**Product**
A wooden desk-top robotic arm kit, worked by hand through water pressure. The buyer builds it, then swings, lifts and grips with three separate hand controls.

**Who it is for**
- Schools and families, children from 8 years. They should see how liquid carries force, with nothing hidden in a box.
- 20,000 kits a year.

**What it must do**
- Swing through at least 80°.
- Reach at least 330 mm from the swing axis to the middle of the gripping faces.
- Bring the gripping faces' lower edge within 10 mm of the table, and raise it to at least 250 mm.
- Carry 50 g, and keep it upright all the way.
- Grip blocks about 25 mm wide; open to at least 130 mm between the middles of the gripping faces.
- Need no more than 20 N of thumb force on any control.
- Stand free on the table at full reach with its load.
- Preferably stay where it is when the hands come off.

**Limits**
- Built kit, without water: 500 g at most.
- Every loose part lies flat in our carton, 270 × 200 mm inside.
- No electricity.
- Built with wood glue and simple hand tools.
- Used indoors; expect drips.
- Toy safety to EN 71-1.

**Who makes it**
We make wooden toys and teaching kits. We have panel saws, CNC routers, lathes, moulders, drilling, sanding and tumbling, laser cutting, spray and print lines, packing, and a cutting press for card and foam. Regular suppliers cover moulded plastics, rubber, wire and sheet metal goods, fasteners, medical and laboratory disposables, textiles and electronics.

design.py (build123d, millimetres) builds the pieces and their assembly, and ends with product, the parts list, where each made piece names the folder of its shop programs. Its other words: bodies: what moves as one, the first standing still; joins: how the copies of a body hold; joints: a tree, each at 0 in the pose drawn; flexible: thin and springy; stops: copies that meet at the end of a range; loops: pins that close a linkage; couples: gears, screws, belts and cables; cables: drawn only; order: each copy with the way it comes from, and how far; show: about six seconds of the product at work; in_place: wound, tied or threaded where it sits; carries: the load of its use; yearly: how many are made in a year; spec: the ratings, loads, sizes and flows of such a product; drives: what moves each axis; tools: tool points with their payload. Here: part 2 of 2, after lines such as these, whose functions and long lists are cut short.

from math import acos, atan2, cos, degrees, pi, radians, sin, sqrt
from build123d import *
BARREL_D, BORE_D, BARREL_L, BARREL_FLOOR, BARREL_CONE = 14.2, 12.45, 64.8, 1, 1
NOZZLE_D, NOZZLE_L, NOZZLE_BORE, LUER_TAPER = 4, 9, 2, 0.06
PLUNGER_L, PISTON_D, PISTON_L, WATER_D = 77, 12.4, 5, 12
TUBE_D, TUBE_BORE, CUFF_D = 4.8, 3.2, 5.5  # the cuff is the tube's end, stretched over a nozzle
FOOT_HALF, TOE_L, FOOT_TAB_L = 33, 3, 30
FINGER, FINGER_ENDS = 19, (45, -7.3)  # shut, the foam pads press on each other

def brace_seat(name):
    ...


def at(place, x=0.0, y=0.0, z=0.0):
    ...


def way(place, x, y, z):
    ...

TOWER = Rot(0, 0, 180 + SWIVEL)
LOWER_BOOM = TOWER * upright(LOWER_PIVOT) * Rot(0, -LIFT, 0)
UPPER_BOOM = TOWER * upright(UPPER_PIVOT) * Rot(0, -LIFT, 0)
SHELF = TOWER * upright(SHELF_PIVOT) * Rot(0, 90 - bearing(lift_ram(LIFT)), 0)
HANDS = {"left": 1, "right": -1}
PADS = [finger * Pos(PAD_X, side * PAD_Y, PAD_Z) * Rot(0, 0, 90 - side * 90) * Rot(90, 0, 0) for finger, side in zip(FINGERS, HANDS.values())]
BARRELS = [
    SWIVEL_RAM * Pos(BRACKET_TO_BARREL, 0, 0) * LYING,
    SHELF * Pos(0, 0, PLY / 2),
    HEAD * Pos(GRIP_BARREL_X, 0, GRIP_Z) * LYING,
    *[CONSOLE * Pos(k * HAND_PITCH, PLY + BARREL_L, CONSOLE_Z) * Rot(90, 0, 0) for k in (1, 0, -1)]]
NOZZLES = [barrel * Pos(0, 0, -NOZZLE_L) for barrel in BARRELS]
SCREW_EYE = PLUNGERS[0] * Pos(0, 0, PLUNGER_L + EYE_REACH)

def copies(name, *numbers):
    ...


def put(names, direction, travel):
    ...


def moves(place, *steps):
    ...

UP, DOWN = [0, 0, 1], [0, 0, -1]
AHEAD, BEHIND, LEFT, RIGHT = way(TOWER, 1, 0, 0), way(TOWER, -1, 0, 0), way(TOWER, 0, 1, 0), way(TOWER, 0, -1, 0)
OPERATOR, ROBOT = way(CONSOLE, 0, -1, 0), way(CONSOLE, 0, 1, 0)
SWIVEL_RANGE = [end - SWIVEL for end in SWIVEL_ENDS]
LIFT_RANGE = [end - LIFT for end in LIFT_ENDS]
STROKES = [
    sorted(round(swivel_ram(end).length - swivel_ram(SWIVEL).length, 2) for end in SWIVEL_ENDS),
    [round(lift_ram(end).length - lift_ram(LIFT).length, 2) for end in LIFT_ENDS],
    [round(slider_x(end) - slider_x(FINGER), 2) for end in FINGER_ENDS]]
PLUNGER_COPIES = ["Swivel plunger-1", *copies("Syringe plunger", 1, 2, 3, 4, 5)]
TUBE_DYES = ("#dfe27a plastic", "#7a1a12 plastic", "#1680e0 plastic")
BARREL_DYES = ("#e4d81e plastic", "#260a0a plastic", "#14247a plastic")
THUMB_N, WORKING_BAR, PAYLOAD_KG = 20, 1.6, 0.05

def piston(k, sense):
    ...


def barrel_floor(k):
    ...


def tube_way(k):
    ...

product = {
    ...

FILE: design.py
    # No electrics. The supply is the hand: three closed circuits of dyed water at up to 1.6 bar, yellow to the swivel, red to the lift, blue to the grip
    "cables": [
        *[{"d": TUBE_D, "finish": TUBE_DYES[k], "through": tube_way(k)} for k in range(3)],
        *[{"d": NOZZLE_BORE, "finish": TUBE_DYES[k], "through": [piston(k, -1), *tube_way(k), piston(k + 3, 1)]} for k in range(3)],
        *[{"d": WATER_D, "finish": BARREL_DYES[k % 3], "through": [barrel_floor(k), piston(k, 1)]} for k in range(6)],
    ],
    # Each circuit is filled and bled before its second tube end goes on, which has no step of its own
    "order": [
        {"put": ["Base-1"]},
        put("Post-1", UP, 15),
        put("Thrust washer-1", UP, 25),
        {"group": "tower", "steps": [
            {"put": ["Tower cheek-2"]},
            put("Syringe shelf-1", LEFT, 10),
            put("Tower cheek-1", LEFT, 10),
            put("Tower brace-1", BEHIND, 15),
            {"put": ["Upper disc-1"], "path": moves(TOWER, (TOE_L + 0.2, 0, 0), (0, 0, -25))},
            put("Lower disc-1", DOWN, 10),
            put("Turntable key-1", AHEAD, 30),
            put("Turntable key-2", BEHIND, 30),
            put("Crank pin-1", UP, 25),
            put("Ring-12", UP, 15)]},
        put("@tower", UP, 30),
        *[{"put": [disc], "path": moves(TOWER, (0, 0, 10), (60, 0, 0))} for disc in copies("Retaining disc", 1, 2)],
        put(["Syringe barrel-2", "Syringe plunger-1"], way(SHELF, 0, 0, 1), 130),
        {"put": ["Tube end-2"], "path": moves(SHELF, (0, 0, -7), (-60, 0, 0))},
        {"group": "lower boom", "steps": [
            {"put": ["Crosspiece-1"]},
            put("Plunger holder-1", way(SHELF, 1, 0, 0), 10),
            put("Lower link-1", LEFT, 10),
            put("Lower link-2", RIGHT, 10),
            put("Boom brace-1", way(LOWER_BOOM * brace_seat("lower"), 1, 0, 0), 15)]},
        put("@lower boom", way(SHELF, 1, 0, 0), 70),
        put("Shaft-1", LEFT, 70),
        {"put": ["Lift band-1"], "in_place": "wound"},
        put("Shaft-2", LEFT, 70),
        put("Upper link-1", LEFT, 20),
        put("Upper link-2", RIGHT, 20),
        put(copies("Ring", 1, 3), LEFT, 10),
        put(copies("Ring", 2, 4), RIGHT, 10),
        # each pin is glued into its one fixed layer, and has set before a moving layer goes on
        # each oval cap is put in its place, then given wood glue from its free side, wiped and left to set, so that no glue reaches a moving face
        *[{"group": f"{hand} link", "steps": [{"put": [f"Finger link-{n}"]}, put(f"Finger pin-{n + 2}", UP, 20)]} for n, hand in enumerate(HANDS, 1)],
        {"group": "slider", "steps": [
            {"put": ["Slider-1"]},
            put(copies("Slider pin", 1, 2), UP, 25),
            put("Oval cap-5", UP, 10),
            *[put(f"@{hand} link", DOWN, 25) for hand in HANDS],
            put("Oval cap-4", DOWN, 20)]},
        {"group": "head", "steps": [
            {"put": ["Deck-1"]},
            put("Head cheek-1", LEFT, 10),
            put("Head cheek-2", RIGHT, 10),
            put(copies("Finger pin", 1, 2), UP, 15),
            put("Oval cap-1", DOWN, 10),
            put(copies("Finger", 1, 2), UP, 10),
            put("Oval cap-2", UP, 10),
            put("@slider", UP, 25),
            put("Oval cap-3", DOWN, 15),
            put(copies("Ring", 9, 10), DOWN, 15),
            *[put(f"{name}-{n}", way(place, 0, 0, 1), 10) for name in ("Pad plate", "Foam pad") for n, place in enumerate(PADS, 1)],
            put(["Syringe barrel-3", "Syringe plunger-2"], UP, 40),
            {"put": [*copies("Barrel band", 1, 2), "Slider band-1"], "in_place": "wound"},
            put("Tube end-3", BEHIND, 10)]},
        put("@head", AHEAD, 80),
        put(copies("Shaft", 3, 4), LEFT, 70),
        put(copies("Ring", 5, 7), LEFT, 10),
        put(copies("Ring", 6, 8), RIGHT, 10),
        *[put(f"Boom brace-{n}", way(UPPER_BOOM * brace_seat(seat), 1, 0, 0), 15) for n, seat in ((2, "rear"), (3, "front"))],
        {"group": "swivel syringe", "steps": [
            {"put": ["Syringe barrel-1", "Swivel plunger-1"]},
            put("Screw eye-1", way(SCREW_EYE, 0, 0, 1), 12),
            put("Bracket-1", way(SCREW_EYE, 0, 0, -1), 12),
            put("Tube end-1", way(SCREW_EYE, 0, 0, -1), 10),
            put("Ring-11", way(SCREW_EYE, 0, 0, -1), 10),
            put("Bracket foot-1", DOWN, 25)]},
        put("@swivel syringe", UP, 20),
        put("Ring-13", UP, 10),
        {"group": "console", "steps": [
            {"put": ["Console middle plate-1"]},
            *[put([f"Syringe barrel-{k + 1}", PLUNGER_COPIES[k]], OPERATOR, 75) for k in (3, 4, 5)],
            put("Console front plate-1", OPERATOR, 60),
            put("Console rear plate-1", ROBOT, 15),
            put(copies("Console rail", 1, 2), DOWN, 20),
            put(copies("Console rail", 3, 4), UP, 20),
            put(copies("Tube end", 4, 5, 6), ROBOT, 10)]},
        put("@console", UP, 60),
    ],
    "show": [
        {"move": {"grip": STROKES[2][0] + 1, "swivel": SWIVEL_RANGE[1] - 1}, "seconds": 0.7},
        {"move": {"lift": LIFT_RANGE[0] + 1}, "seconds": 1.2},
        {"move": {"grip": STROKES[2][1] - 2}, "seconds": 0.7},
        {"move": {"lift": 0, "swivel": -20}, "seconds": 1.2},
        {"move": {"lift": LIFT_RANGE[0] + 1, "swivel": SWIVEL_RANGE[0] + 1}, "seconds": 1.2},
        {"move": {"grip": 0}, "seconds": 0.5},
        {"move": {"lift": 0, "swivel": 0}, "seconds": 1.2},
    ],
    "spec": {
        "grams": 440,
        "use": "toy",
        "loads": [{"in": f"Syringe barrel-{n}", "bar": WORKING_BAR} for n in range(1, 7)],
        "flows": [{"of": "water", "bar": WORKING_BAR, "in": at(barrel, 0, 0, BARREL_FLOOR + 2), "out": at(tip), "bore": NOZZLE_BORE} for barrel, tip in zip(BARRELS, NOZZLES)],
        "work": [{"drive": "swivel ram", "by": "fluid", "out": "swivel", "travel": SWIVEL_RANGE[1] - SWIVEL_RANGE[0], "newtons": 100, "rated": THUMB_N},
                 {"drive": "lift ram", "by": "fluid", "out": "lift", "travel": LIFT_RANGE[1] - LIFT_RANGE[0], "newtons": 110, "rated": THUMB_N},
                 {"drive": "grip", "by": "fluid", "out": "left finger", "travel": FINGER_ENDS[0] - FINGER_ENDS[1], "newtons": 90, "rated": THUMB_N}],
    },
}
